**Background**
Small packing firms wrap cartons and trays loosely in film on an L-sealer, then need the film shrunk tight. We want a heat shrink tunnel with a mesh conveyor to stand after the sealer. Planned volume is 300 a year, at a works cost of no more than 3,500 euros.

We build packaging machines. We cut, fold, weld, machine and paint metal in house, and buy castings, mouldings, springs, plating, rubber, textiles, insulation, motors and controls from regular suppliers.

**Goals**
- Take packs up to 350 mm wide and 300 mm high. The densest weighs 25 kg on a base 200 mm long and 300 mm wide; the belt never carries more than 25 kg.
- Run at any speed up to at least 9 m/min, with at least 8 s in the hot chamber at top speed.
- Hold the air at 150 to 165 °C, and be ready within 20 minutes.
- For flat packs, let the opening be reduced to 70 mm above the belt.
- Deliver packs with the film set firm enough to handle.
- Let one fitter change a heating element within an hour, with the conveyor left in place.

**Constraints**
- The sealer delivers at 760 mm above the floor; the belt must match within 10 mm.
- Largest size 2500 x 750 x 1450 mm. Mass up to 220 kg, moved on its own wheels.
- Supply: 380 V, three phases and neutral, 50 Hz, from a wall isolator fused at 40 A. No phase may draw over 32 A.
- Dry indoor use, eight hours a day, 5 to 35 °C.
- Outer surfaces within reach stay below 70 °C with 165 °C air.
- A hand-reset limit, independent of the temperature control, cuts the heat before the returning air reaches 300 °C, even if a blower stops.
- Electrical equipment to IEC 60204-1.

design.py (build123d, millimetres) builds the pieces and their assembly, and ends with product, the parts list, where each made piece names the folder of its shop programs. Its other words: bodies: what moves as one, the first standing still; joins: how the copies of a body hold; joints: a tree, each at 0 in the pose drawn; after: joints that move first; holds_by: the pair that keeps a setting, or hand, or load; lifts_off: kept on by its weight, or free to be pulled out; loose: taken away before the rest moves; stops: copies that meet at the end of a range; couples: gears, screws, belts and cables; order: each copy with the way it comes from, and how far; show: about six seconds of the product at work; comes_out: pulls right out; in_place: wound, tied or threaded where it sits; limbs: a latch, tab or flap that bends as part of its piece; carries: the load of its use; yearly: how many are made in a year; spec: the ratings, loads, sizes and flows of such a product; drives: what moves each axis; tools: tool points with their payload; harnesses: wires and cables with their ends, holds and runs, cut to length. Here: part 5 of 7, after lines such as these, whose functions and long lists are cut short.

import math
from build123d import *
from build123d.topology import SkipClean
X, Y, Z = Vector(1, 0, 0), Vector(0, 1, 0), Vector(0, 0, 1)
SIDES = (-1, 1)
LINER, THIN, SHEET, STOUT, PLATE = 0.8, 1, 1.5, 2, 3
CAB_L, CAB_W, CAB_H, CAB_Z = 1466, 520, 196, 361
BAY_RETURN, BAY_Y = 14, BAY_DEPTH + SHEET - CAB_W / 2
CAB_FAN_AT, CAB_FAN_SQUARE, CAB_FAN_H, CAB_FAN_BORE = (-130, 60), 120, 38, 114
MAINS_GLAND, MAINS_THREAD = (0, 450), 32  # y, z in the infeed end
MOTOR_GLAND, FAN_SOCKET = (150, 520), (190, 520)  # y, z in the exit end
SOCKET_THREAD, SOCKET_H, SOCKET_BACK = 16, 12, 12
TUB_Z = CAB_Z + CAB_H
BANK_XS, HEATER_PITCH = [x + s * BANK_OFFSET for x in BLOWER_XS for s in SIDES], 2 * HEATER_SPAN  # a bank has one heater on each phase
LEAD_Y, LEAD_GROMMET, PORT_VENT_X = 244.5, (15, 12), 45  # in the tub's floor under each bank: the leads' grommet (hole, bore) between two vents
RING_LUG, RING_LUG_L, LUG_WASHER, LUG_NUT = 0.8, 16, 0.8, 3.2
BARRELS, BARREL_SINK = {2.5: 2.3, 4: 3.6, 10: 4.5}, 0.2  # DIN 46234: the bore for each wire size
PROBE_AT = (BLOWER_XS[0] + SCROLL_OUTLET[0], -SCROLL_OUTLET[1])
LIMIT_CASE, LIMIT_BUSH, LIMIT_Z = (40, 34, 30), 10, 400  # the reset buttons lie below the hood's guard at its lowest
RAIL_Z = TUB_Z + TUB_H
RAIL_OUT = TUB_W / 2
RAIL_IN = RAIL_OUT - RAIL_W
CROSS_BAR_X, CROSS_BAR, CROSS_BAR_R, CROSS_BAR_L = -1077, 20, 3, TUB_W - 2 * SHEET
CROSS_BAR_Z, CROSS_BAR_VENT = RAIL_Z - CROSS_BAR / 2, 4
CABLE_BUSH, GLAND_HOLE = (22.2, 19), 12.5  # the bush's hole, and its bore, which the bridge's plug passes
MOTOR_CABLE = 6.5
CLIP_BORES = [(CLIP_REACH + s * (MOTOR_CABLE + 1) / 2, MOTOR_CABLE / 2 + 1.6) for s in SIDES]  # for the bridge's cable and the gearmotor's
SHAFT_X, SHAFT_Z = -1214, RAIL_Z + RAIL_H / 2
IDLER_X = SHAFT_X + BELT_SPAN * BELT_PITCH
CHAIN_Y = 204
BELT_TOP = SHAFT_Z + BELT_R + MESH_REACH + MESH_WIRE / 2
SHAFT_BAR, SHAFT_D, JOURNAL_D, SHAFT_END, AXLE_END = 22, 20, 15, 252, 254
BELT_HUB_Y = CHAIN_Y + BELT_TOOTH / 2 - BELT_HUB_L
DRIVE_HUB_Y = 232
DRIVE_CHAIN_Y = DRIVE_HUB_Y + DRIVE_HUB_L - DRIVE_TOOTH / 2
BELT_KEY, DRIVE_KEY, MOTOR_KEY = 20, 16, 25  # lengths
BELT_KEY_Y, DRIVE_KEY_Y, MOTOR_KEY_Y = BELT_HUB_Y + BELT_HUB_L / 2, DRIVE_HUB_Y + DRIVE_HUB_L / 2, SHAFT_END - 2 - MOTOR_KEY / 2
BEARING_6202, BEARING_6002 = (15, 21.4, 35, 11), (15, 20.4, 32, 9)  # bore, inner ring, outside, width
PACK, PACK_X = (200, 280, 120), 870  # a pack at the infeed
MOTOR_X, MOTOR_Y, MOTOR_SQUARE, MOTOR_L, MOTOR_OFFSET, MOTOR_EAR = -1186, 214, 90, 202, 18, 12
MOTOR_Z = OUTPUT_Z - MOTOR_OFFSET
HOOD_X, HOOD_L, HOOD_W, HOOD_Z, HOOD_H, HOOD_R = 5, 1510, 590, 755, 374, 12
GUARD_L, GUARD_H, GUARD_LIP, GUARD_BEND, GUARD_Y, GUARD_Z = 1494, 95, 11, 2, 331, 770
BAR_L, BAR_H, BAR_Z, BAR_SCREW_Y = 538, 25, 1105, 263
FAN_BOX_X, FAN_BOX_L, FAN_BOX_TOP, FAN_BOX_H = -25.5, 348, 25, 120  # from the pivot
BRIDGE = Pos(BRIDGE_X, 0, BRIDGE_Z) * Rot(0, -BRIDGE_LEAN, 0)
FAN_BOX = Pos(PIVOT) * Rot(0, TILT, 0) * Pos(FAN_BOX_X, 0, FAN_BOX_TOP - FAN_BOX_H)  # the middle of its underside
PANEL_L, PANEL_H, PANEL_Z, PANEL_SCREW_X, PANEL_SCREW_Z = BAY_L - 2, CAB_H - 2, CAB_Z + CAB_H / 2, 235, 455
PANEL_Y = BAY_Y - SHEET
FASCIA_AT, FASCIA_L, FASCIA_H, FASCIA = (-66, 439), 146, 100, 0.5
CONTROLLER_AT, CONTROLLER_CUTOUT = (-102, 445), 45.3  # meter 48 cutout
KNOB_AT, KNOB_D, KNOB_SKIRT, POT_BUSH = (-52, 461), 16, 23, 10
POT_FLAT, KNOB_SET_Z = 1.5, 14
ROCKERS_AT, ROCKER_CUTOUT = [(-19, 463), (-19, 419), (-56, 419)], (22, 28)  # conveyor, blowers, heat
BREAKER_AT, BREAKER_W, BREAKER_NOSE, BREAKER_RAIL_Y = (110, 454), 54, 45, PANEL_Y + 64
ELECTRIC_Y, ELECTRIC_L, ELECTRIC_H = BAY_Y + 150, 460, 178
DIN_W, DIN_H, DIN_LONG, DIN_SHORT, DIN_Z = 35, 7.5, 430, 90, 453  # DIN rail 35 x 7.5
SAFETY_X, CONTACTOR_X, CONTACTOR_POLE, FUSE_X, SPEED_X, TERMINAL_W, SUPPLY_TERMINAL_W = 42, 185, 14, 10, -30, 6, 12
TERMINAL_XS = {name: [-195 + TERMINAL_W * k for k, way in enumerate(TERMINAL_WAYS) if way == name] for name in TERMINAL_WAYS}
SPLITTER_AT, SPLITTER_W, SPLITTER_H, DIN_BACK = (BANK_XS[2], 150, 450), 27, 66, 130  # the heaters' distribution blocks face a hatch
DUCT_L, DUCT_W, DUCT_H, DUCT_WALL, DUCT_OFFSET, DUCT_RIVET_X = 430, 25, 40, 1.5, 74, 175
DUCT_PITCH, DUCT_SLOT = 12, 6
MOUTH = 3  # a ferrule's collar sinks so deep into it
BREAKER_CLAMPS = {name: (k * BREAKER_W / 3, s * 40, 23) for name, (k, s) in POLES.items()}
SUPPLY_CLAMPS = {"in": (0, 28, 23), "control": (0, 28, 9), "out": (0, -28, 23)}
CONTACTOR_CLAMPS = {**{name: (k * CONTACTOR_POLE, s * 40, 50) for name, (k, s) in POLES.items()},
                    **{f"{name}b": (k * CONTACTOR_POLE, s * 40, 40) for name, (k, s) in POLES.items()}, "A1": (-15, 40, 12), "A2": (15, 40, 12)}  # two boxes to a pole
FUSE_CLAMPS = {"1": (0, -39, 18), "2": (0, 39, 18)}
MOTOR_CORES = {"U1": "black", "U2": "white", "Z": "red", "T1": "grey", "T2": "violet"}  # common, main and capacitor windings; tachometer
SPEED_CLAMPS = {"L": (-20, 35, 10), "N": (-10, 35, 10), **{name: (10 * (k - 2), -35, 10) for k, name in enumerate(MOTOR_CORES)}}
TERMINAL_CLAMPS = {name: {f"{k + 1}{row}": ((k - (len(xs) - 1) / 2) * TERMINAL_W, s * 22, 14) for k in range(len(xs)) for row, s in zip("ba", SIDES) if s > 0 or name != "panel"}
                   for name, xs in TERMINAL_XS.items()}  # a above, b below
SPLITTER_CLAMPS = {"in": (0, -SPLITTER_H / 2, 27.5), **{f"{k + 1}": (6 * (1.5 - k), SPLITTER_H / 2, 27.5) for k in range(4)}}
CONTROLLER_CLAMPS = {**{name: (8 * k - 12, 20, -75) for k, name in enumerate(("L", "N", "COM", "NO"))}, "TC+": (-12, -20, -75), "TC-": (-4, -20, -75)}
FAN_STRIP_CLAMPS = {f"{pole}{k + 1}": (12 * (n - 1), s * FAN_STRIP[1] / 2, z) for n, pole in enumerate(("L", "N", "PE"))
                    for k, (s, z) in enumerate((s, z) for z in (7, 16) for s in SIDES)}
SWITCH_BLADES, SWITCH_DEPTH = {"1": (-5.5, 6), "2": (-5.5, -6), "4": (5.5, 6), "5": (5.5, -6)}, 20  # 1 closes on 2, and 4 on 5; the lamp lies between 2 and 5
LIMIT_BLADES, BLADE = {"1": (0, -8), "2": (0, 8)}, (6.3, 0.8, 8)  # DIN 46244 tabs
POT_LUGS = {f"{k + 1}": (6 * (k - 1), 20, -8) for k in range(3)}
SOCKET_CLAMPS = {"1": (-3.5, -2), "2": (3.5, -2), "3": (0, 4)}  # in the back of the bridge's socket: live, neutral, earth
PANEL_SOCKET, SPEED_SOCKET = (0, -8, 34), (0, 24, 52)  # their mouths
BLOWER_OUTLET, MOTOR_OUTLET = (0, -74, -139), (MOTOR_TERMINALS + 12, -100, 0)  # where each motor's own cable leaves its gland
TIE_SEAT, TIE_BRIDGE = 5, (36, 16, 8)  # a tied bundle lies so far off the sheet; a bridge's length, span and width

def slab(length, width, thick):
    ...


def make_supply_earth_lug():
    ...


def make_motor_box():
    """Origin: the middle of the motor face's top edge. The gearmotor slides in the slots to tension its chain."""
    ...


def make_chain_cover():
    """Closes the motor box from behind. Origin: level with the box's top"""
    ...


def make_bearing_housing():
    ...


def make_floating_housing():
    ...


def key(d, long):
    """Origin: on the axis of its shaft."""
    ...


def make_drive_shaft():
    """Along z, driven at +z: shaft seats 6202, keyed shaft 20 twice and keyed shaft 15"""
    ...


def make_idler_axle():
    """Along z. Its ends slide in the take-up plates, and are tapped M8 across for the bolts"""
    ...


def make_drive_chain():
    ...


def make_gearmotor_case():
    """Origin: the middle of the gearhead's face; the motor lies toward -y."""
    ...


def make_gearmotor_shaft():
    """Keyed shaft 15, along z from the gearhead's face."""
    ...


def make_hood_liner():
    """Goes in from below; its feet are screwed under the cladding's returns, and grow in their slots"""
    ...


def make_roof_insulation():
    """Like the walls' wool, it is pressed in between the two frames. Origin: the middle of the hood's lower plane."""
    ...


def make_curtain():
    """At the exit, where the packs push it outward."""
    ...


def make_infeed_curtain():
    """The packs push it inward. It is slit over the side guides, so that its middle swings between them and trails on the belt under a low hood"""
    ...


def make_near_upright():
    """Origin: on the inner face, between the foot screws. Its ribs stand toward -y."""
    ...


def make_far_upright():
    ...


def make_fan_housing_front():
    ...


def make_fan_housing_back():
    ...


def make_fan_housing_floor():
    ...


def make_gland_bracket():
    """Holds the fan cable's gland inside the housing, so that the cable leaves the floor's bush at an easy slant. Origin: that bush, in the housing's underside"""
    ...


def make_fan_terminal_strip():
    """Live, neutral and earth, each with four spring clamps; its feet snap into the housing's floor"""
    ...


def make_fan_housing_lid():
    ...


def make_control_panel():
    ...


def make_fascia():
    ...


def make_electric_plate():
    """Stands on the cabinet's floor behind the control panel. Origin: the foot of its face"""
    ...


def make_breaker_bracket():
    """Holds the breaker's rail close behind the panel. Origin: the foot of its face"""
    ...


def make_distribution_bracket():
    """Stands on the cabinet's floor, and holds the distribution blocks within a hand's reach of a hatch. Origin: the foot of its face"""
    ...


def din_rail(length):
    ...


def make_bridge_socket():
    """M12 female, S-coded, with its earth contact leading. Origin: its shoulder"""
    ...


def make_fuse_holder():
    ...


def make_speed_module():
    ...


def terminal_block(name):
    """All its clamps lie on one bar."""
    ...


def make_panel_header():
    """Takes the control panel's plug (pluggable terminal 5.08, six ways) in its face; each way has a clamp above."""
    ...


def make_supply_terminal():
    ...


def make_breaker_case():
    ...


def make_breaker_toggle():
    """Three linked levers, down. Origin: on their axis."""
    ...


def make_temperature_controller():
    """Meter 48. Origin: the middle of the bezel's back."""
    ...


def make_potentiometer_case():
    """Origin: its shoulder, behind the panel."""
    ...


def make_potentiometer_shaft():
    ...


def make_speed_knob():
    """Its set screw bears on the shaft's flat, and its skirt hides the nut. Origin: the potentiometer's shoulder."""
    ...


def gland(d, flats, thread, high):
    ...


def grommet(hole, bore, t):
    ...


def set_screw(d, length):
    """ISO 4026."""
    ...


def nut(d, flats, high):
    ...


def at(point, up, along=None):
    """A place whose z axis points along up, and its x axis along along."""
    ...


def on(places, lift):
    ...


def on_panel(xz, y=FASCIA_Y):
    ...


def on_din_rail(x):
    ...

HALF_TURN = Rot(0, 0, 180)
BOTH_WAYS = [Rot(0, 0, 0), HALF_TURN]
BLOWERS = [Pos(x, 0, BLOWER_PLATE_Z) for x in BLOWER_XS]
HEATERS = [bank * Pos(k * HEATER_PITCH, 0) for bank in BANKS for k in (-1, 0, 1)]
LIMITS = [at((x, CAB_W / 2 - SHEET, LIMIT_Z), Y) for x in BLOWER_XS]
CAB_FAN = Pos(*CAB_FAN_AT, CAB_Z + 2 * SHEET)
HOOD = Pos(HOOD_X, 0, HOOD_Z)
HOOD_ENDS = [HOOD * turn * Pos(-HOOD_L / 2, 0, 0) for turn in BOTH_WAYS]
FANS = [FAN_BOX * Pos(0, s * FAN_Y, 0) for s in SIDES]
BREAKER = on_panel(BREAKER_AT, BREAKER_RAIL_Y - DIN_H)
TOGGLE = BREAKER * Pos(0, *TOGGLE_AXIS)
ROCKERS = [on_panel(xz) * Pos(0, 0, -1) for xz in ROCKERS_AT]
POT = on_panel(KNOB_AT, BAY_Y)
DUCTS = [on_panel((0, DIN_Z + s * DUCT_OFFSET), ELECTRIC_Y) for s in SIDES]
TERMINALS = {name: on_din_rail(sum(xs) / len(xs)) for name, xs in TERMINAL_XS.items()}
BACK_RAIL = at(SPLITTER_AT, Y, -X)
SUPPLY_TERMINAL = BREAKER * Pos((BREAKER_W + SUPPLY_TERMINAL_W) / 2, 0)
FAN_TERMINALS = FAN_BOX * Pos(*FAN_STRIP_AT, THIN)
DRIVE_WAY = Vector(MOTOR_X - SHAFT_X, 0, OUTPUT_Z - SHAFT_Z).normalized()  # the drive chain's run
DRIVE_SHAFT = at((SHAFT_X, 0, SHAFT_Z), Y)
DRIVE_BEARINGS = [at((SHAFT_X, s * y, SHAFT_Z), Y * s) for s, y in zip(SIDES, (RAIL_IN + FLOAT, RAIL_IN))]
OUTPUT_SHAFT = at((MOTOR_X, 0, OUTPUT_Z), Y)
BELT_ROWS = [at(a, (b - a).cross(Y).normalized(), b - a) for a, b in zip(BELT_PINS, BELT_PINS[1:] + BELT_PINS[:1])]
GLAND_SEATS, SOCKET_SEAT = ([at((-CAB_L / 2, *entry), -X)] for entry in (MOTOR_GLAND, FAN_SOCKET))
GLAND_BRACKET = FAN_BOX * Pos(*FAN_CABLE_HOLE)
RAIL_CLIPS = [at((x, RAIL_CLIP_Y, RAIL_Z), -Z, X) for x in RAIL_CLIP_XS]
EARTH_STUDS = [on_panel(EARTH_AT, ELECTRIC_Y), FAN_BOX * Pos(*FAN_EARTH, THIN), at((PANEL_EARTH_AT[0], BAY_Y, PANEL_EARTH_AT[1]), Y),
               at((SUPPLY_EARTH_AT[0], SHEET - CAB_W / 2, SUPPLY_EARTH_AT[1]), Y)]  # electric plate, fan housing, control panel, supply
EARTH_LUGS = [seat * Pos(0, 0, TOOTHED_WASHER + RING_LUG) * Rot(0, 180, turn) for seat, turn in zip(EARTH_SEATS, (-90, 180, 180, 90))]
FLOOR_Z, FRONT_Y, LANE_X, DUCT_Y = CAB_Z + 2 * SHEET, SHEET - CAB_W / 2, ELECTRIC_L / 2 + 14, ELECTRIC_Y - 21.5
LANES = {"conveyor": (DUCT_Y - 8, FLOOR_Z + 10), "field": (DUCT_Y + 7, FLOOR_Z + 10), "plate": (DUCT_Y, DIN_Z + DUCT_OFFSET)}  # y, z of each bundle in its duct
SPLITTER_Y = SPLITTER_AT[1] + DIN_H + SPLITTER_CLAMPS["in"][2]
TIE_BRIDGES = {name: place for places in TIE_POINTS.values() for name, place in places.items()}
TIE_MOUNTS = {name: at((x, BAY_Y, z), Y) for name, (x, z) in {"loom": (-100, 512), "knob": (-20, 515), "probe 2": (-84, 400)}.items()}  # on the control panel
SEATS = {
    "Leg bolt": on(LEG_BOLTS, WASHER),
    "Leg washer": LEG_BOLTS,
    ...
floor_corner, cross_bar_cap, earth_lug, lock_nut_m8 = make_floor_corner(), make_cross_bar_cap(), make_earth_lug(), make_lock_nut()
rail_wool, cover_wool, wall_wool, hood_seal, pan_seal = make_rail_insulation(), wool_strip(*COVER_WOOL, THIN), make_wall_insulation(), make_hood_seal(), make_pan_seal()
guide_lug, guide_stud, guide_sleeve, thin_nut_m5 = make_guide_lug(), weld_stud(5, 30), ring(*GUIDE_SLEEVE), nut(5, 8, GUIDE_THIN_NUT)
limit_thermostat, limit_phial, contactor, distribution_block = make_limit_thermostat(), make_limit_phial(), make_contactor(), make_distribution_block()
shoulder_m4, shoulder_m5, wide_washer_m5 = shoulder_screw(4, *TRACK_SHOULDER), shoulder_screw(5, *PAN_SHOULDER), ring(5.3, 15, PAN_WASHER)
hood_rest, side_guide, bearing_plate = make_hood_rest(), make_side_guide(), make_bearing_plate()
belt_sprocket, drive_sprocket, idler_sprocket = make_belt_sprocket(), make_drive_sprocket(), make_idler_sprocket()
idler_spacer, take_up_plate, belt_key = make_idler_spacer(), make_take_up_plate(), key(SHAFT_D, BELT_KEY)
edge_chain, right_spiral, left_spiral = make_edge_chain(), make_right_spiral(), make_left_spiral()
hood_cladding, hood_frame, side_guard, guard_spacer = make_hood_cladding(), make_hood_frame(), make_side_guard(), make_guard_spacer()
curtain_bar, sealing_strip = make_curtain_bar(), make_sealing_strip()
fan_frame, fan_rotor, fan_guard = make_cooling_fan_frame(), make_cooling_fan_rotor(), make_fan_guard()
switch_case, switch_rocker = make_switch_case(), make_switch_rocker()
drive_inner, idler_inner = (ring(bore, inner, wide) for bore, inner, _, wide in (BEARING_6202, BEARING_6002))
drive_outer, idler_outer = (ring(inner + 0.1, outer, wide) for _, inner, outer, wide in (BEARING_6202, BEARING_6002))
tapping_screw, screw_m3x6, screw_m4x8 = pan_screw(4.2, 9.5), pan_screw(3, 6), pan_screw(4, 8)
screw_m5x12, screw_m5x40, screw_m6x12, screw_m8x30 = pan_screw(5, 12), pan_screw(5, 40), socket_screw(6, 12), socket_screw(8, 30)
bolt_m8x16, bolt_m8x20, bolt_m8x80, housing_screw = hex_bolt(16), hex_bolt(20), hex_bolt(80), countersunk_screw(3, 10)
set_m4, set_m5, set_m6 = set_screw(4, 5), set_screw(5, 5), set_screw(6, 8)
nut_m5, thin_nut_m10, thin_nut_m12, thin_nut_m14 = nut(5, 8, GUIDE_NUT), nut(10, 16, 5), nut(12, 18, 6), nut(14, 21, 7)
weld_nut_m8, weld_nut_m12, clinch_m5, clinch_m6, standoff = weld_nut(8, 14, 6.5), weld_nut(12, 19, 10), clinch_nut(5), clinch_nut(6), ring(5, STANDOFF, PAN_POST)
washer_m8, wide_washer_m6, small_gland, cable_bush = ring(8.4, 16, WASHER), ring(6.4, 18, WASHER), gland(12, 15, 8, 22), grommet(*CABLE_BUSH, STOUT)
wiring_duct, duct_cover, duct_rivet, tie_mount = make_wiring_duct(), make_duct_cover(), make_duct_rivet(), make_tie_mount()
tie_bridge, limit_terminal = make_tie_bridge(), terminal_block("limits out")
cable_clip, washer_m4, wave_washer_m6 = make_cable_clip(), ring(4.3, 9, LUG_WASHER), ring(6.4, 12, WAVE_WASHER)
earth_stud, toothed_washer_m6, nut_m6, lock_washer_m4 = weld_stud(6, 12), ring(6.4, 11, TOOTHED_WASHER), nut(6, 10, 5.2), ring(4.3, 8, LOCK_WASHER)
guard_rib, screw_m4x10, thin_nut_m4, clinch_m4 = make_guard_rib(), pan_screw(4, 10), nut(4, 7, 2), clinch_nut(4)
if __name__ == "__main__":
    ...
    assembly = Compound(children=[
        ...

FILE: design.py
        *[place * thin_nut_m5 for place in SEATS["Guide setting nut"]],  # Guide setting nut
        *[place * wide_washer_m5 for place in SEATS["Guide washer"]],  # Guide washer
        *[place * guide_sleeve for place in SEATS["Guide sleeve"]],  # Guide sleeve
        *[place * nut_m5 for place in SEATS["Guide nut"]],  # Guide nut

        DRIVE_SHAFT * make_drive_shaft(),  # Drive shaft-1
        *[at((SHAFT_X, s * BELT_HUB_Y, SHAFT_Z), Y * s) * belt_sprocket for s in SIDES],  # Belt sprocket
        *[DRIVE_SHAFT * Pos(0, 0, s * BELT_KEY_Y) * belt_key for s in SIDES],  # Belt key
        *[place * set_m5 for place in SEATS["Belt set screw"]],  # Belt set screw
        *[at((SHAFT_X, s * (RAIL_IN - PLATE / 2), SHAFT_Z), Z * s, X) * bearing_plate for s in SIDES],  # Bearing plate
        at((SHAFT_X, -RAIL_IN, SHAFT_Z), -Y) * make_floating_housing(),  # Floating housing-1
        at((SHAFT_X, RAIL_IN, SHAFT_Z), Y) * make_bearing_housing(),  # Bearing housing-1
        *[place * drive_inner for place in DRIVE_BEARINGS],  # Drive bearing inner
        *[place * drive_outer for place in DRIVE_BEARINGS],  # Drive bearing outer
        *[place * housing_screw for place in SEATS["Housing screw"]],  # Housing screw
        *[place * screw_m4x10 for place in SEATS["Plate screw"]],  # Plate screw
        *[place * lock_washer_m4 for place in SEATS["Plate lock washer"]],  # Plate lock washer
        *[place * clinch_m4 for place in SEATS["Plate clinch nut"]],  # Plate clinch nut
        *[place * drive_sprocket for place in on([DRIVE_SHAFT, OUTPUT_SHAFT], DRIVE_HUB_Y)],  # Drive sprocket
        DRIVE_SHAFT * Pos(0, 0, DRIVE_KEY_Y) * key(JOURNAL_D, DRIVE_KEY),  # Drive key-1
        OUTPUT_SHAFT * Pos(0, 0, MOTOR_KEY_Y) * key(JOURNAL_D, MOTOR_KEY),  # Gearmotor key-1
        *[place * set_m4 for place in SEATS["Drive set screw"]],  # Drive set screw
        at((SHAFT_X, DRIVE_CHAIN_Y, SHAFT_Z), Y, DRIVE_WAY) * make_drive_chain(),  # Drive chain-1
        Pos(MOTOR_X, MOTOR_Y, RAIL_Z) * make_motor_box(),  # Motor box-1
        Pos(MOTOR_X, MOTOR_Y, MOTOR_Z) * make_gearmotor_case(),  # Gearmotor case-1
        OUTPUT_SHAFT * Pos(0, 0, MOTOR_Y) * make_gearmotor_shaft(),  # Gearmotor shaft-1
        *[place * screw_m8x30 for place in SEATS["Gearmotor screw"]],  # Gearmotor screw
        *[place * washer_m8 for place in SEATS["Gearmotor washer"]],  # Gearmotor washer
        *[place * lock_nut_m8 for place in SEATS["Gearmotor nut"]],  # Gearmotor nut
        Pos(MOTOR_X, RAIL_OUT, RAIL_Z) * make_chain_cover(),  # Chain cover-1
        *[place * screw_m4x8 for place in SEATS["Cover screw"]],  # Cover screw
        *[place * lock_washer_m4 for place in SEATS["Cover lock washer"]],  # Cover lock washer
        *[place * clinch_m4 for place in SEATS["Cover clinch nut"]],  # Cover clinch nut

        at((IDLER_X, 0, SHAFT_Z), Y) * make_idler_axle(),  # Idler axle-1
        *[at((IDLER_X, s * CHAIN_Y, SHAFT_Z), Y * s) * idler_sprocket for s in SIDES],  # Idler sprocket
        *[at((IDLER_X, s * (CHAIN_Y - BEARING_6002[3] / 2), SHAFT_Z), Y * s) * idler_inner for s in SIDES],  # Idler bearing inner
        *[at((IDLER_X, s * (CHAIN_Y - BEARING_6002[3] / 2), SHAFT_Z), Y * s) * idler_outer for s in SIDES],  # Idler bearing outer
        *[at((IDLER_X, s * (CHAIN_Y + BEARING_6002[3] / 2), SHAFT_Z), Y * s) * idler_spacer for s in SIDES],  # Idler spacer
        *[Pos(IDLER_X, s * (RAIL_IN - PLATE / 2), SHAFT_Z) * take_up_plate for s in SIDES],  # Take-up plate
        *[place * bolt_m8x80 for place in SEATS["Take-up bolt"]],  # Take-up bolt
        *[place * washer_m8 for place in SEATS["Take-up washer"]],  # Take-up washer
        *[place * lock_nut_m8 for place in SEATS["Take-up lock nut"]],  # Take-up lock nut
        *[at((SHAFT_X, s * CHAIN_Y, SHAFT_Z), Y * s) * edge_chain for s in SIDES],  # Edge chain
        *[place * right_spiral for place in BELT_ROWS[::2]],  # Right spiral
        *[place * left_spiral for place in BELT_ROWS[1::2]],  # Left spiral
        Pos(PACK_X, 0, BELT_TOP) * slab(*PACK),  # Pack-1

        *[HOOD * turn * hood_cladding for turn in BOTH_WAYS],  # Hood cladding

        *[place * hood_frame for place in HOOD_ENDS],  # Hood frame
        HOOD * make_hood_liner(),  # Hood liner-1
        *[place * hood_seal for place in HOOD_ENDS],  # Hood seal
        HOOD * make_roof_insulation(),  # Roof insulation-1
        *[HOOD * turn * wall_wool for turn in BOTH_WAYS],  # Wall insulation
        *[place * tapping_screw for place in SEATS["Liner screw"]],  # Liner screw
        *[Pos(HOOD_X, 0, GUARD_Z) * turn * Pos(0, -GUARD_Y) * side_guard for turn in BOTH_WAYS],  # Side guard
        *[place * guard_spacer for place in SEATS["Guard spacer"]],  # Guard spacer
        *[place * guard_rib for place in SEATS["Guard rib"]],  # Guard rib
        *[place * screw_m5x40 for place in SEATS["Guard screw"]],  # Guard screw
        *[place * clinch_m5 for place in SEATS["Guard clinch nut"]],  # Guard clinch nut
        HOOD_ENDS[0] * Pos(0, 0, BAR_Z - HOOD_Z) * make_curtain(),  # Curtain-1
        HOOD_ENDS[1] * Pos(0, 0, BAR_Z - HOOD_Z) * make_infeed_curtain(),  # Infeed curtain-1
        *[place * curtain_bar for place in on(HOOD_ENDS, BAR_Z - HOOD_Z)],  # Curtain bar
        *[place * screw_m4x8 for place in SEATS["Curtain screw"]],  # Curtain screw
        *[place * lock_washer_m4 for place in SEATS["Curtain lock washer"]],  # Curtain lock washer
        *[place * clinch_m4 for place in SEATS["Curtain clinch nut"]],  # Curtain clinch nut
        *[place * screw_m6x12 for place in SEATS["Hood screw"]],  # Hood screw
        *[place * wide_washer_m6 for place in SEATS["Hood washer"]],  # Hood washer

        BRIDGE * Pos(0, -RAIL_OUT) * make_near_upright(),  # Near upright-1
        BRIDGE * Pos(0, RAIL_OUT) * make_far_upright(),  # Far upright-1
        *[place * screw_m6x12 for place in SEATS["Bridge screw"]],  # Bridge screw
        *[place * wide_washer_m6 for place in SEATS["Bridge washer"]],  # Bridge washer
        FAN_BOX * make_fan_housing_front(),  # Fan housing front-1
        FAN_BOX * make_fan_housing_back(),  # Fan housing back-1
        FAN_BOX * make_fan_housing_floor(),  # Fan housing floor-1
        FAN_BOX * Pos(0, 0, FAN_BOX_H) * make_fan_housing_lid(),  # Fan housing lid-1
        *[place * tapping_screw for place in SEATS["Lid screw"]],  # Lid screw
        *[place * screw_m6x12 for place in SEATS["Tilt screw"]],  # Tilt screw
        *[place * wide_washer_m6 for place in SEATS["Tilt washer"]],  # Tilt washer
        *[place * wave_washer_m6 for place in SEATS["Tilt spring washer"]],  # Tilt spring washer
        *[place * clinch_m6 for place in SEATS["Tilt clinch nut"]],  # Tilt clinch nut
        *[place * fan_frame for place in on(FANS, THIN)],  # Cooling fan frame
        *[place * fan_rotor for place in on(FANS, THIN)],  # Cooling fan rotor
        *[place * fan_guard for place in FANS],  # Fan guard
        *[place * screw_m4x8 for place in SEATS["Fan screw"]],  # Fan screw
        *[place * lock_washer_m4 for place in SEATS["Fan lock washer"]],  # Fan lock washer
        GLAND_BRACKET * make_gland_bracket(),  # Gland bracket-1
        FAN_TERMINALS * make_fan_terminal_strip(),  # Fan terminal strip-1
        SEATS["Fan cable gland"][0] * gland(12, 15, 5, 22),  # Fan cable gland-1
        SEATS["Fan gland nut"][0] * nut(12, 15, 3),  # Fan gland nut-1
        SEATS["Fan housing bush"][0] * grommet(*CABLE_BUSH, THIN),  # Fan housing bush-1
        *[place * cable_bush for place in SEATS["Cable bush"]],  # Cable bush
        *[place * cable_clip for place in SEATS["Cable clip"]],  # Cable clip
        *[place * tapping_screw for place in SEATS["Clip screw"]],  # Clip screw

        on_panel((0, PANEL_Z), BAY_Y) * make_control_panel(),  # Control panel-1
        *[place * tapping_screw for place in SEATS["Panel screw"]],  # Panel screw
        on_panel(FASCIA_AT, PANEL_Y) * make_fascia(),  # Fascia-1
        on_panel(CONTROLLER_AT) * make_temperature_controller(),  # Temperature controller-1
        *[on_panel(xz) * switch_case for xz in ROCKERS_AT],  # Switch case
        *[place * Rot(10, 0, 0) * switch_rocker for place in ROCKERS],  # Switch rocker
        POT * make_potentiometer_case(),  # Potentiometer case-1
        POT * make_potentiometer_shaft(),  # Potentiometer shaft-1
        on_panel(KNOB_AT) * thin_nut_m10,  # Potentiometer nut-1
        POT * make_speed_knob(),  # Speed knob-1
        POT * at((POT_FLAT + 6, 0, KNOB_SET_Z), X) * set_screw(3, 6),  # Knob set screw-1
        Pos(0, ELECTRIC_Y, CAB_Z + 2 * SHEET) * make_electric_plate(),  # Electric plate-1
        Pos(BREAKER_AT[0], BREAKER_RAIL_Y, CAB_Z + 2 * SHEET) * make_breaker_bracket(),  # Breaker bracket-1
        on_panel((0, DIN_Z), ELECTRIC_Y) * din_rail(DIN_LONG),  # Long DIN rail-1
        on_panel(BREAKER_AT, BREAKER_RAIL_Y) * din_rail(DIN_SHORT),  # Short DIN rail-1
        *[place * tapping_screw for place in SEATS["DIN rail screw"]],  # DIN rail screw
        *[place * screw_m4x8 for place in SEATS["Breaker rail screw"]],  # Breaker rail screw
        *[place * lock_washer_m4 for place in SEATS["Breaker rail lock washer"]],  # Breaker rail lock washer
        *[place * clinch_m4 for place in SEATS["Breaker rail clinch nut"]],  # Breaker rail clinch nut
        BREAKER * make_breaker_case(),  # Breaker case-1
        TOGGLE * make_breaker_toggle(),  # Breaker toggle-1
        on_din_rail(CONTACTOR_X) * contactor,  # Contactor-1
        on_din_rail(SAFETY_X) * contactor,  # Safety contactor-1
        on_din_rail(FUSE_X) * make_fuse_holder(),  # Fuse holder-1
        on_din_rail(SPEED_X) * make_speed_module(),  # Speed module-1
        TERMINALS["PE"] * terminal_block("PE"),  # Earth terminal-1
        TERMINALS["N"] * terminal_block("N"),  # Neutral terminal-1
        TERMINALS["blowers"] * terminal_block("blowers"),  # Blower terminal-1
        TERMINALS["fans"] * terminal_block("fans"),  # Fan terminal-1
        *[TERMINALS[name] * limit_terminal for name in ("limits out", "limits back")],  # Terminal
        TERMINALS["panel"] * make_panel_header(),  # Panel header-1
        SUPPLY_TERMINAL * make_supply_terminal(),  # Supply terminal-1
        Pos(*SPLITTER_AT[:2], FLOOR_Z) * HALF_TURN * make_distribution_bracket(),  # Distribution bracket-1
        BACK_RAIL * din_rail(DIN_BACK),  # Back DIN rail-1
        *[place * tapping_screw for place in SEATS["Back rail screw"]],  # Back rail screw
        *[place * distribution_block for place in SEATS["Distribution block"]],  # Distribution block
        *[place * wiring_duct for place in DUCTS],  # Wiring duct
        *[place * duct_cover for place in on(DUCTS, DUCT_H)],  # Duct cover
        *[place * duct_rivet for place in SEATS["Duct rivet"]],  # Duct rivet
        *[place * tie_mount for place in SEATS["Tie mount"]],  # Tie mount
        *[place * tie_bridge for place in SEATS["Tie bridge"]],  # Tie bridge
        EARTH_STUDS[2] * earth_stud,  # Panel earth stud-1
        *[place * earth_stud for place in SEATS["Earth stud"]],  # Earth stud
        *[place * toothed_washer_m6 for place in SEATS["Earth washer"]],  # Earth washer
        *[place * earth_lug for place in EARTH_LUGS[:3]],  # Earth lug
        EARTH_LUGS[3] * make_supply_earth_lug(),  # Supply earth lug-1
        *[place * nut_m6 for place in SEATS["Earth nut"]],  # Earth nut
        *[place * small_gland for place in SEATS["Cable gland"]],  # Cable gland
        *[place * thin_nut_m12 for place in SEATS["Cable gland nut"]],  # Cable gland nut
        SEATS["Bridge socket"][0] * make_bridge_socket(),  # Bridge socket-1
        SEATS["Bridge socket nut"][0] * nut(SOCKET_THREAD, 19, 3),  # Bridge socket nut-1
        SEATS["Mains gland"][0] * gland(MAINS_THREAD, 36, 11, 38),  # Mains gland-1
        SEATS["Mains gland nut"][0] * nut(MAINS_THREAD, 41, 7),  # Mains gland nut-1
    ])



PANEL_WAY_Z = 502  # ducts and rail pass the panel's window at this height, over the breaker's bracket
MAIN_WIRE, HEATER_WIRE, CONTROL_WIRE, SIGNAL_WIRE, EARTH_WIRE = "10 mm2", "4 mm2 silicone", "0.75 mm2 flex", "0.5 mm2 flex", "2.5 mm2 flex green-yellow"
MAIN_BEND, HEATER_BEND, WIRE_BEND, LOOM_BEND, CABLE_BEND, CORD_BEND = 17, 13, 8, 22, 26, 90  # radii of the middle line
MAINS_CABLE, PROBE_CABLE, CAPILLARY = 18.4, 3, 1.5
PHASES = {"L1": "brown", "L2": "black", "L3": "grey", "N": "blue"}
HEATER_A, BLOWER_A, GEARMOTOR_A, FAN_A, CAB_FAN_A, COIL_A = 5.9, 1.5, 0.7, 0.35, 0.15, 0.05  # the controller takes as much as a coil
CONVEYOR_A, AIR_A = GEARMOTOR_A + 2 * FAN_A, 2 * BLOWER_A + CAB_FAN_A
CONTROL_A = CONVEYOR_A + AIR_A + 3 * COIL_A
FEEDER_A = {"L1": 4 * HEATER_A, "L2": 4 * HEATER_A, "L3": 4 * HEATER_A, "N": 0}  # the stars are balanced
SUPPLY_A = {net: amps + CONTROL_A * (net in ("L1", "N")) for net, amps in FEEDER_A.items()}
STANDS_OUT = {"ferrule": 5, "spade 6.3": 12, "solder": 1, "spring": 2, "JST VH 3": 5.5, "pluggable 5.08 6": 10, "M12 power 3": 46}  # from its seat
TERMINAL_COPIES = dict(zip(TERMINAL_XS, ("Earth terminal-1", "Panel header-1", "Neutral terminal-1", "Blower terminal-1", "Fan terminal-1", "Terminal-1", "Terminal-2")))
TIE_COPIES = {name: f"{kind}-{k}" for kind, places in (("Tie bridge", TIE_BRIDGES), ("Tie mount", TIE_MOUNTS)) for k, name in enumerate(places, 1)}
DEVICES = {  # by their names in the circuit: copy, place, clamps
    "Q1": ("Breaker case-1", BREAKER, BREAKER_CLAMPS),
    "X0": ("Supply terminal-1", SUPPLY_TERMINAL, SUPPLY_CLAMPS),
    "K1": ("Safety contactor-1", on_din_rail(SAFETY_X), CONTACTOR_CLAMPS),
    "K2": ("Contactor-1", on_din_rail(CONTACTOR_X), CONTACTOR_CLAMPS),
    "F1": ("Fuse holder-1", on_din_rail(FUSE_X), FUSE_CLAMPS),
    "U1": ("Speed module-1", on_din_rail(SPEED_X), SPEED_CLAMPS),
    "A1": ("Temperature controller-1", on_panel(CONTROLLER_AT), CONTROLLER_CLAMPS),
    "X3": ("Fan terminal strip-1", FAN_TERMINALS, FAN_STRIP_CLAMPS),
    **{f"X1 {name}": (copy, TERMINALS[name], TERMINAL_CLAMPS[name]) for name, copy in TERMINAL_COPIES.items()},
    **{f"X2 {net}": (f"Distribution block-{k + 1}", SEATS["Distribution block"][k], SPLITTER_CLAMPS) for k, net in enumerate(PHASES)},
}


def end(name, copy, by, place, **more):
    """Where wires end; they leave along the place's z axis."""
    return {"name": name, "on": copy, "by": by, "at": place.position, "out": Plane(place).z_dir, **more}


def ends(name, copy, by, place, out, pins, **more):
    """Several wires that end side by side; out and pins are in the copy's own frame."""
    middle = sum(map(Vector, pins.values()), Vector()) / len(pins)
    return end(name, copy, by, place * at(middle, out), pins={pin: (place * Pos(point)).position for pin, point in pins.items()}, **more)


def clamp(name, *more, by="ferrule"):
    """A device's clamp, such as K1:A1, and more of its clamps in the same row."""
    device, first = name.split(":")
    copy, place, clamps = DEVICES[device]
    out = Y * math.copysign(1, clamps[first][1])
    return ends(name, copy, by, place, out, {f"{k}": Vector(clamps[pin]) - out * MOUTH for k, pin in enumerate((first, *more), 1)})


def lug(name, copy, drawn, by, place, mm2):
    """The mouth of a ring terminal's barrel."""
    return end(name, copy, by, place * at((0, -RING_LUG_L, -BARRELS[mm2] / 2 - BARREL_SINK), -Y), drawn=drawn)


def fork(name, point, along, **more):
    return {"name": name, "at": Vector(point), "along": along, **more}


def tie(name, d, **more):
    """A tie round a bundle of size d."""
    place = {**TIE_BRIDGES, **TIE_MOUNTS}[name] * Pos(0, 0, TIE_SEAT + d / 2)
    return fork(name, place.position, Plane(place).x_dir, tie=TIE_COPIES[name], **more)


def spot(station, **moved):
    """Where the free wire starts at an end or hold, or a corner in line with it that has the x, y or z given."""
    point = station["at"] + station.get("out", Z) * STANDS_OUT.get(station.get("by"), 0)
    return Vector(*(moved.get(axis, value) for axis, value in zip("xyz", point)))


def bent(corners, radius):
    """The length of a wire that is bent round its corners, and the points on its bends."""
    points, length = [], sum((b - a).length for a, b in zip(corners, corners[1:]))
    for before, corner, after in zip(corners, corners[1:], corners[2:]):
        a, b = (corner - before).normalized(), (after - corner).normalized()
        half = math.radians(a.get_angle(b)) / 2
        if half > 0.02:
            reach = radius * math.tan(half)
            points += [corner - a * reach, corner + (b - a).normalized() * radius * (1 / math.cos(half) - 1), corner + b * reach]
            length -= 2 * (reach - radius * half)
    return [round(length + 0.04, 1), *(point for point, last in zip(points, corners[:1] + points) if min((point - last).length, (point - corners[-1]).length) > 2)]


def eased(first, second):
    """The length of the smooth curve between two ends or holds."""
    a, b = spot(first), spot(second)
    ways = [station.get("out") or station["along"] for station in (first, second)]
    return round(Edge.make_spline([a, b], [way * math.copysign(1, way.dot(b - a)) if abs(way.dot(b - a)) > 1 else b - a for way in ways]).length + 0.04, 1)


def run(radius, first, *way, dressed=True, **more):
    """From an end or hold to others, round the corners that stand between them. Single wires are dressed; a jacketed cable finds its own curve."""
    stations, via, corners = [first], [first["name"]], []
    for step in way:
        if isinstance(step, dict):
            via += [*(bent([spot(stations[-1]), *corners, spot(step)], radius) if corners else [eased(stations[-1], step)]), step["name"]]
            stations, corners = [*stations, step], []
        else:
            corners.append(Vector(step))
    return stations, {"via": via, "dressed": dressed, **more}


def wire(net, start, finish, size, amps=0):
    return [net, *(name if "." in name else f"{name}.1" for name in (start, finish)), size, round(amps, 2)]


def cable(kind, d, start, finish, cores):
    """Its cores (net, colour, amps) go to the pins of both ends in their order."""
    return {"kind": kind, "d": d, "from": start, "to": finish, "cores": [[net, f"{k}", f"{k}", colour, round(amps, 2)] for k, (net, colour, amps) in enumerate(cores, 1)]}


def earthed(net, amps):
    return [(net, "brown", amps), ("N", "blue", amps), ("PE", "green-yellow", 0)]


def harness(name, after, runs, wires=(), cables=()):
    stations = {station["name"]: {key: value for key, value in station.items() if key != "name"} for found, _ in runs for station in found}
    last = {name: station for name, station in stations.items() if "out" in station or station.get("by") == "strip"}
    return {"name": name, "after": after, "ends": last, "holds": {name: station for name, station in stations.items() if name not in last},
            "runs": [way for _, way in runs], "wires": list(wires), "cables": list(cables)}


def into_duct(station, lane):
    """The corners by which a clamp's wire goes through the nearest slot to its lane."""
    (y, z), start = LANES[lane], spot(station)
    x, up = round(start.X / DUCT_PITCH) * DUCT_PITCH, math.copysign(1, z - DIN_Z)
    if abs(start.Y - y) > DUCT_H:  # from the breaker's rail
        return [spot(station, z=PANEL_WAY_Z), Vector(x, y, PANEL_WAY_Z), Vector(x, y, z)]
    return [start + Z * up * 4, Vector(x, y, DIN_Z + up * (DUCT_OFFSET - DUCT_W / 2 - 3)), Vector(x, y, z)]


def ducted(k, lane, names, *others):
    """The runs in the lower duct (1) or the upper (2), with a branch at each slot. A wire that is alone at an end turns along the lane."""
    ways = sorted(([clamp(name), *into_duct(clamp(name), lane)] for name in names), key=lambda way: way[-1].X)
    xs = sorted([*(way[-1].X for way in ways), *(station["at"].X for station in others)])
    for outer, inner in ((0, 1), (-1, -2)):
        if ways[outer][-1].X == xs[outer] != xs[inner]:
            ways[outer].append(ways[inner][-1])
    forks = {way[-1].X: fork(f"slot {round((way[-1].X + DUCT_L / 2) / DUCT_PITCH)}", way[-1], X) for way in ways}
    trunk = sorted([*forks.values(), *others], key=lambda station: station["at"].X)
    return [run(WIRE_BEND, *trunk, **{"in": f"Wiring duct-{k}"}), *(run(WIRE_BEND, *way[:-1], forks[way[-1].X]) for way in ways)]


def supply_cord():
    """Three metres lie outside, for the wall's isolator. The earth core has the most slack, and would be the last to pull out."""
    wall, (y, z) = CAB_L / 2, MAINS_GLAND
    grip = fork("gland", (wall + 19, y, z), -X, by="Mains gland-1")
    ties = [tie(f"cord {k}", MAINS_CABLE) for k in (1, 2)]
    strip = fork("strip", spot(ties[1], x=320), -X, by="strip")
    earth, branch = lug("PE", "Earth stud-3", "Supply earth lug-1", "ring M6", EARTH_LUGS[3], 10), fork("to earth", spot(strip, x=300), -X)
    clamps = [clamp(name) for name in ("Q1:1", "Q1:3", "Q1:5", "X0:in")]
    forks = [fork(f"over {net}", spot(station, z=strip["at"].Z) + X * (MAIN_BEND + 3), -X) for net, station in zip(PHASES, clamps)]
    floor, slack = MAINS_CABLE / 2, tie("earth", 6)
    isolator = {"name": "isolator", "by": "open", "at": Vector(wall, 900, floor), "out": -X}
    return harness("Supply cord", "Earth nut-4", [
        run(CORD_BEND, isolator, (-100, 900, floor), (-100, 600, floor), (wall + 140, 600, floor), (wall + 140, 300, floor), (wall + 140, y, z), grip, dressed=False),
        run(CORD_BEND, grip, (wall - 90, y, z), spot(ties[0], x=wall - 165), *ties, strip, dressed=False),
        run(2 * MAIN_BEND, strip, branch, spot(branch, x=285), spot(forks[3], x=230), *forks[:0:-1]),
        run(MAIN_BEND, branch, spot(branch, x=275), spot(slack, x=275), slack, earth),
        *(run(MAIN_BEND, forks[max(k, 1)], spot(station, z=strip["at"].Z), station) for k, station in enumerate(clamps)),
    ], [*(wire(net, f"strip.{k + 1}", clamps[k]["name"], f"{MAIN_WIRE} {colour}", SUPPLY_A[net]) for k, (net, colour) in enumerate(PHASES.items())),
        wire("PE", "strip.5", "PE", f"{MAIN_WIRE} green-yellow")],
        [cable("5x10 rubber cable", MAINS_CABLE, "isolator", "strip", [*((net, colour, SUPPLY_A[net]) for net, colour in PHASES.items()), ("PE", "green-yellow", 0)])])


def power_links():
    """Breaker to safety contactor below, on to the regulating contactor above, and the tap for the control fuse from the first pole's second box."""
    runs, wires = [], []
    for k, (net, colour) in enumerate(list(PHASES.items())[:3]):
        breaker, under, over, onward = (clamp(f"{device}:{2 * k + row}") for device, row in (("Q1", 2), ("K1", 2), ("K1", 1), ("K2", 1)))
        low, high, ahead = 392 - 8 * k, 530, over["at"].Y - 8 * (2 - k)
        runs += [run(MAIN_BEND, breaker, spot(breaker, z=low), spot(breaker, x=under["at"].X, z=low), spot(under, z=low), under),
                 run(MAIN_BEND, over, spot(over) + Z * 8, spot(over, y=ahead, z=high), spot(onward, y=ahead, z=high), spot(onward) + Z * 8, onward)]
        wires += [wire(f"1{net}", breaker["name"], under["name"], f"{MAIN_WIRE} {colour}", SUPPLY_A[net]),
                  wire(f"2{net}", over["name"], onward["name"], f"{MAIN_WIRE} {colour}", FEEDER_A[net])]
    tap = [clamp("K1:2b"), clamp("F1:1")]
    runs.append(run(HEATER_BEND + 1, tap[0], *(spot(station, z=396.5) for station in tap), tap[1]))
    return harness("Power links", "Duct cover-2", runs, [*wires, wire("1L1", "K1:2b", "F1:1", f"{HEATER_WIRE} brown", CONTROL_A)])


def heater_feeders():
    """From the regulating contactor and the supply's neutral, round the plate's end and along the floor, to the distribution blocks."""
    starts, blocks = [clamp(name) for name in ("K2:2", "K2:4", "K2:6", "X0:out")], [clamp(f"X2 {net}:in") for net in PHASES]
    ties, high, lead = [tie(f"feeder {k}", 15) for k in (1, 2)], 390, X * (MAIN_BEND + 1)
    joins = [fork(f"from {net}", spot(start, z=high) + lead, X) for net, start in zip(PHASES, starts[:3])] + [fork("from N", (LANE_X, DUCT_Y, high), Y)]
    forks = [fork(f"to {net}", spot(block, z=ties[1]["at"].Z + 10) + lead, -X) for net, block in zip(PHASES, blocks)]
    return harness("Heater feeders", "Duct cover-2", [
        *(run(MAIN_BEND, starts[k], spot(starts[k], z=high), joins[max(k, 1)]) for k in range(3)),
        run(MAIN_BEND, starts[3], spot(starts[3], z=high), spot(starts[3], x=LANE_X, z=high), joins[3]),
        run(CABLE_BEND, *joins[1:3], spot(joins[2], x=LANE_X), joins[3], spot(joins[3], y=-105), spot(ties[0], y=-60), *ties, spot(forks[0], x=LANE_X), *forks[:3], cover="ties"),
        *(run(MAIN_BEND, forks[min(k, 2)], spot(forks[k]) - lead, blocks[k]) for k in range(4)),
    ], [wire(net if net == "N" else f"3{net}", start["name"], block["name"], f"{MAIN_WIRE} {colour}", FEEDER_A[net])
        for (net, colour), start, block in zip(PHASES.items(), starts, blocks)])


def heater_leads():
    """Glass-braided silicone leads in stainless ties. Each has a clamp of its own and one ring terminal; the ferrules are threaded down through the grommets."""
    ties = [tie(f"leads {k}", d) for k, d in enumerate((12, 12, 12, 17, 17, 12, 12, 12), 1)]
    way, low = ties[3]["at"].Z, TUB_Z - 27
    blocks = [clamp(f"X2 {net}:1", "2", "3", "4") for net in PHASES]
    forks = [fork(f"over {net}", spot(block, z=way), X) for net, block in zip(PHASES, blocks)]
    banks = [ties[0], fork("to bank 2", (BANK_XS[1] + 50, SPLITTER_Y, way), X), fork("to bank 3", (BANK_XS[2] + 65, SPLITTER_Y, way), X), ties[-1]]
    runs = [run(CABLE_BEND, *sorted(ties + forks + banks[1:3], key=lambda station: station["at"].X), cover="ties"), *(run(HEATER_BEND, *pair) for pair in zip(blocks, forks))]
    wires = []
    for n, (x, branch) in enumerate(zip(BANK_XS, banks)):
        neck = fork(f"grommet {n + 1}", (x, LEAD_Y, TUB_Z + SHEET / 2), Z, by=f"Grommet-{n + 1}")
        runs.append(run(LOOM_BEND, branch, spot(branch) + X * math.copysign(25, x - branch["at"].X), spot(neck, z=low), neck))
        for k, (net, colour) in enumerate(PHASES.items()):
            number = 3 * n + k if k < 3 else len(HEATERS) + n
            ring = lug(f"bank {n + 1} {net}", f"Heater-{3 * n + (k if k < 3 else 1) + 1}", f"Ring terminal-{number + 1}", "ring M4", SEATS["Ring terminal"][number], 4)
            runs.append(run(HEATER_BEND, neck, spot(neck, z=TUB_Z + 16), spot(ring) - Z * 13, ring))
            wires.append(wire(net if net == "N" else f"3{net}", f"{blocks[k]['name']}.{n + 1}", ring["name"], f"{HEATER_WIRE} {colour}", HEATER_A * (net != "N")))
    return harness("Heater leads", "Terminal lock nut-1", runs, wires)

def plate_wiring():
    """The control circuit on the electric plate, all in the upper duct."""
    links = [("L", "F1:2", "X1 panel:1a", CONTROL_A), ("N", "X0:control", "X1 N:5a", CONTROL_A), ("N", "X1 N:1a", "X1 panel:2a", COIL_A),
             ("CONVEYOR", "X1 panel:3a", "X1 fans:1a", CONVEYOR_A), ("CONVEYOR", "X1 fans:2a", "U1:L", GEARMOTOR_A), ("N", "X1 N:2a", "U1:N", GEARMOTOR_A),
             ("BLOWERS", "X1 panel:4a", "X1 blowers:1a", AIR_A), ("HEAT", "X1 panel:5a", "X1 limits out:1a", COIL_A),
             ("SAFE", "X1 limits back:1a", "K1:A1", COIL_A), ("N", "X1 N:3a", "K1:A2", COIL_A),
             ("CYCLE", "X1 panel:6a", "K2:A1", COIL_A), ("N", "X1 N:4a", "K2:A2", COIL_A)]
    runs = ducted(2, "plate", [name for link in links for name in link[1:3]])
    return harness("Plate wiring", "Supply terminal-1", runs, [wire(net, a, b, f"{CONTROL_WIRE} {'blue' if net == 'N' else 'red'}", amps) for net, a, b, amps in links])


def cores_to(start, size, cores, clamps):
    return [wire(net, name, f"{start}.{k}", f"{size} {colour}", amps) for k, ((net, colour, amps), name) in enumerate(zip(cores, clamps), 1)]


def under_rail(k):
    """What holds the bridge's cable (1) or the gearmotor's (2) on its way to the cabinet: two clips under the far rail, and a tie on the tub's slope."""
    return [*(fork(f"clip {n}", (place * Pos(0, *CLIP_BORES[k - 1])).position, X, by=f"Cable clip-{n}", after=f"Cable clip-{n}") for n, place in enumerate(RAIL_CLIPS, 1)),
            tie(f"slope {k}", MOTOR_CABLE, after="Cable clip-1")]


def conveyor_wiring():
    """The gearmotor's own cable keeps its jacket up to the speed module; its earth core turns back, and is the longest. The wires of the bridge's socket go with it."""
    wall = -CAB_L / 2
    motor = end("M1", "Gearmotor case-1", "lead", Pos(MOTOR_X, MOTOR_Y, MOTOR_Z) * at(MOTOR_OUTLET, X))
    socket = ends("XS2", "Bridge socket-1", "ferrule", SOCKET_SEAT[0], -Z, {pin: (x, y, MOUTH - SOCKET_BACK) for pin, (x, y) in SOCKET_CLAMPS.items()})
    bar = fork("bar", (CROSS_BAR_X + (CROSS_BAR + MOTOR_CABLE) / 2, 190, CROSS_BAR_Z), Y, tie="Cross bar-1")
    grip, meet = fork("gland", (wall - 11, *MOTOR_GLAND), X, by="Cable gland-1"), fork("socket", (wall + 50, 105, MOTOR_GLAND[1]), -Y)
    ties, strip = [tie(name, 9) for name in ("end 1", "end 2", "front 1", "front 2", "front 3", "duct 3")], fork("strip", (-60, *LANES["conveyor"]), X, by="strip")
    windings = [(net, colour, GEARMOTOR_A * (net[0] != "T")) for net, colour in MOTOR_CORES.items()] + [("PE", "green-yellow", 0)]
    module, fans, earth = [f"U1:{net}" for net in MOTOR_CORES], ["X1 fans:1b", "X1 N:4b", "X1 PE:5b"], clamp("X1 PE:1b")
    *down, turn = into_duct(earth, "conveyor")
    return harness("Conveyor wiring", "Supply terminal-1", [
        run(CABLE_BEND, motor, bar, *under_rail(2), grip, spot(grip, x=meet["at"].X), meet, dressed=False),
        run(LOOM_BEND, socket, spot(socket, x=meet["at"].X), meet, cover="sleeve"),
        run(CABLE_BEND, meet, *ties[:-1], spot(ties[-2]) + X * 28, spot(ties[-1]) - X * 28, ties[-1], cover="spiral", dressed=False),
        *ducted(1, "conveyor", module + fans, ties[-1], strip),
        run(5, earth, *down, turn + Vector(0, -4, 11), spot(strip) + Vector(9, -4, 11), spot(strip) + X * 9, strip),
    ], [*cores_to("strip", "0.5 mm2", windings, [*module, earth["name"]]), *cores_to("XS2", CONTROL_WIRE, earthed("CONVEYOR", 2 * FAN_A), fans)],
        [cable("6x0.5 cable", MOTOR_CABLE, "strip", "M1", windings)])


def field_wiring():
    """Blowers, cabinet fan and limits, to the lower clamps. The blowers come with their cables, whose jackets end in the lower duct."""
    blowers = [end(f"M{k + 1}", f"Blower motor case-{k}", "lead", place * at(BLOWER_OUTLET, -Z)) for k, place in enumerate(BLOWERS, 1)]
    fan = end("M4", "Cabinet fan frame-1", "lead", CAB_FAN * at((-CAB_FAN_BORE / 2 - 1.8, 0, 12), -X), row=Y, pitch=2.5)
    limits = [ends(f"B{k + 1}", f"Limit thermostat-{k}", "spade 6.3", place, -Z, {pin: (*xy, -LIMIT_CASE[2]) for pin, xy in LIMIT_BLADES.items()}) for k, place in enumerate(LIMITS, 1)]
    strips = [fork(f"strip M{k}", (x, *LANES["field"]), X * -math.copysign(1, x), by="strip") for k, x in enumerate((-205, 30), 2)]
    gates, sides, backs = ([tie(f"{name} {k + 1}", 6) for k in range(count)] for name, count in (("duct", 2), ("side", 2), ("back", 3)))
    mouth = fork("mouth", (-DUCT_L / 2 - 2, *LANES["field"]), X)
    to_fan, to_limit = fork("fan", spot(sides[0], y=CAB_FAN_AT[1] - 25), Y), fork("limit", spot(sides[1], y=170), Y)
    clamps = {"strip M2": ["X1 blowers:1b", "X1 N:1b", "X1 PE:2b"], "strip M3": ["X1 blowers:2b", "X1 N:2b", "X1 PE:3b"], "M4": ["X1 blowers:3b", "X1 N:3b"]}
    wires = [*(core for strip in strips for core in cores_to(strip["name"], "0.75 mm2 silicone", earthed("BLOWERS", BLOWER_A), clamps[strip["name"]])),
             *cores_to("M4", "0.5 mm2", earthed("BLOWERS", CAB_FAN_A), clamps["M4"]),
             *(wire(*link, f"{CONTROL_WIRE} red", COIL_A) for link in (("HEAT", "X1 limits out:1b", "B2.1"), ("SAFE", "X1 limits back:1b", "B3.2"), ("LIMITS", "B2.2", "B3.1")))]
    return harness("Field wiring", "Supply terminal-1", [
        *(run(CABLE_BEND, blower, spot(blower, z=gate["at"].Z + 14), spot(gate) - gate["along"] * 30, gate, dressed=False) for blower, gate in zip(blowers, gates)),
        run(CABLE_BEND, gates[0], mouth, dressed=False),
        *ducted(1, "field", [start.split(".")[0] for _, start, *_ in wires[:-1]], mouth, *strips, gates[1]),
        run(WIRE_BEND, mouth, spot(sides[0], y=ELECTRIC_Y - 3), sides[0], to_fan, sides[1], to_limit, cover="sleeve"),
        run(LOOM_BEND, to_fan, spot(fan, x=-LANE_X), fan),
        run(HEATER_BEND, to_limit, spot(to_limit, y=192), spot(limits[0], y=185), limits[0], cover="sleeve"),
        run(HEATER_BEND, to_limit, spot(backs[0], x=-LANE_X), *backs, spot(backs[2], x=270), spot(limits[1], x=320, y=185), spot(limits[1], y=185), limits[1], cover="sleeve"),
    ], wires, [cable("3x0.75 silicone cable", 6, f"strip M{k}", f"M{k}", earthed("BLOWERS", BLOWER_A)) for k in (2, 3)])


def earth_leads():
    """Each stud has one ring. The control panel's lead is its longest, and stays on while the panel is off."""
    plate, housing, panel = (lug("stud", stud, f"Earth lug-{k + 1}", "ring M6", EARTH_LUGS[k], 2.5) for k, stud in enumerate(("Earth stud-1", "Earth stud-2", "Panel earth stud-1")))
    bond, over, strip = clamp("X1 PE:4a"), {**clamp("X1 PE:1a"), "after": "@control panel"}, clamp("X3:PE3", by="spring")
    ways = {("Plate earth", "Earth nut-1"): [plate, spot(plate) + X * 8, spot(bond, z=plate["at"].Z), bond],
            ("Housing earth", "Fan terminal strip-1"): [housing, spot(housing) + Y * 10, spot(strip) - Y * 12, strip],
            ("Panel earth", "Tie mount-1"): [panel, spot(panel, z=475), spot(panel, y=-235, z=385), spot(panel, y=-185, z=385), spot(over, y=-185, z=497), spot(over, z=497), over]}
    return [harness(name, after, [run(10, *way)], [wire("PE", "stud", way[-1]["name"], EARTH_WIRE)]) for (name, after), way in ways.items()]


def panel_loom():
    """Wired on the bench. Its loop lets the panel come 150 off before the plug is pulled. Chained wires are crimped two to a receptacle or twin ferrule."""
    plug = end("XS1", "Panel header-1", "pluggable 5.08 6", TERMINALS["panel"] * Pos(PANEL_SOCKET), row=X, after="@control panel")
    switches = [ends(f"S{k}", f"Switch case-{k}", "spade 6.3", on_panel(xz), -Z, {pin: (*SWITCH_BLADES[pin], -SWITCH_DEPTH) for pin in "124"}) for k, xz in enumerate(ROCKERS_AT, 1)]
    controller, anchor, behind_y, middle = clamp("A1:L", "N", "COM", "NO"), tie("loom", 9), BAY_Y + 58, (ROCKERS_AT[1][0] + ROCKERS_AT[2][0]) / 2
    top, upper, lower = fork("controller", (-62, behind_y - 14, 505), Y), fork("upper", (middle, behind_y, 478), -Z), fork("lower", (middle, behind_y, 436), -Z)
    links = [("L", "XS1.1", "S1.1", CONTROL_A), ("L", "S1.1", "S2.1", CONTROL_A - CONVEYOR_A), ("CONVEYOR", "S1.2", "XS1.3", CONVEYOR_A),
             ("BLOWERS", "S2.2", "XS1.4", AIR_A), ("BLOWERS", "S2.2", "S3.1", 3 * COIL_A),
             ("HEAT", "S3.2", "A1:L.1", 2 * COIL_A), ("HEAT", "S3.2", "A1:L.3", COIL_A), ("HEAT", "A1:L.1", "XS1.5", COIL_A), ("CYCLE", "A1:L.4", "XS1.6", COIL_A),
             *(("N", a, b, COIL_A) for a, b in (("XS1.2", "S1.4"), ("S1.4", "S2.4"), ("S2.4", "S3.4"), ("S3.4", "A1:L.2")))]
    return harness("Panel loom", "Tie mount-1", [
        run(LOOM_BEND, plug, spot(plug, y=-192), spot(plug, y=-192, z=385), spot(plug, y=-238, z=385), spot(anchor, x=plug["at"].X, y=-240), anchor, cover="spiral", dressed=False),
        run(HEATER_BEND, anchor, spot(anchor, x=top["at"].X), top, spot(top, y=behind_y), spot(upper, z=495), upper, lower),
        run(10, top, spot(top, y=controller["at"].Y), spot(controller, z=top["at"].Z), controller),
        *(run(WIRE_BEND, branch, spot(branch) - Z * 6, spot(switch, y=behind_y), switch) for branch, switch in zip((upper, lower, lower), switches)),
    ], [wire(net, a, b, f"{CONTROL_WIRE} {'blue' if net == 'N' else 'red'}", amps) for net, a, b, amps in links])


def knob_lead():
    """Twisted, and looped away from the loom; its joints on the lugs are sleeved."""
    lugs, anchor = ends("R1", "Potentiometer case-1", "solder", POT, Y, POT_LUGS), tie("knob", 4)
    plug = end("U1", "Speed module-1", "JST VH 3", on_din_rail(SPEED_X) * at(SPEED_SOCKET, Y), row=X, after="@control panel")
    high = anchor["at"].Z
    way = run(HEATER_BEND, lugs, spot(lugs, z=high), anchor, spot(anchor, x=70, y=-240), (70, -195, high), spot(plug, y=-195, z=high), spot(plug, z=high), plug, cover="twisted")
    return harness("Knob lead", "Tie mount-1", [way], [wire(f"SPEED{k}", f"R1.{k}", f"U1.{k}", f"{SIGNAL_WIRE} {colour}", 0.01) for k, colour in enumerate(("white", "violet", "grey"), 1)])


def probe_lead():
    """The thermocouple's own screened lead runs unbroken to the controller, outside the ducts."""
    probe, controller = end("B1", "Thermocouple-1", "lead", at((*PROBE_AT, TUB_Z - 30), -Z)), clamp("A1:TC+", "TC-")
    floor, anchor = tie("probe 1", PROBE_CABLE), tie("probe 2", PROBE_CABLE)
    way = run(18, probe, spot(probe, z=480), spot(floor, x=-255, z=430), spot(floor, x=-225), floor, spot(floor, x=0), spot(anchor, x=0, y=-240, z=385), spot(anchor, x=-55), anchor,
              spot(anchor, x=controller["at"].X), spot(controller, z=395), controller)
    return harness("Probe lead", "Earth nut-4", [way], cables=[cable("2x0.22 screened type K thermocouple cable", PROBE_CABLE, "B1", "A1:TC+", [("TC+", "green", 0), ("TC-", "white", 0)])])
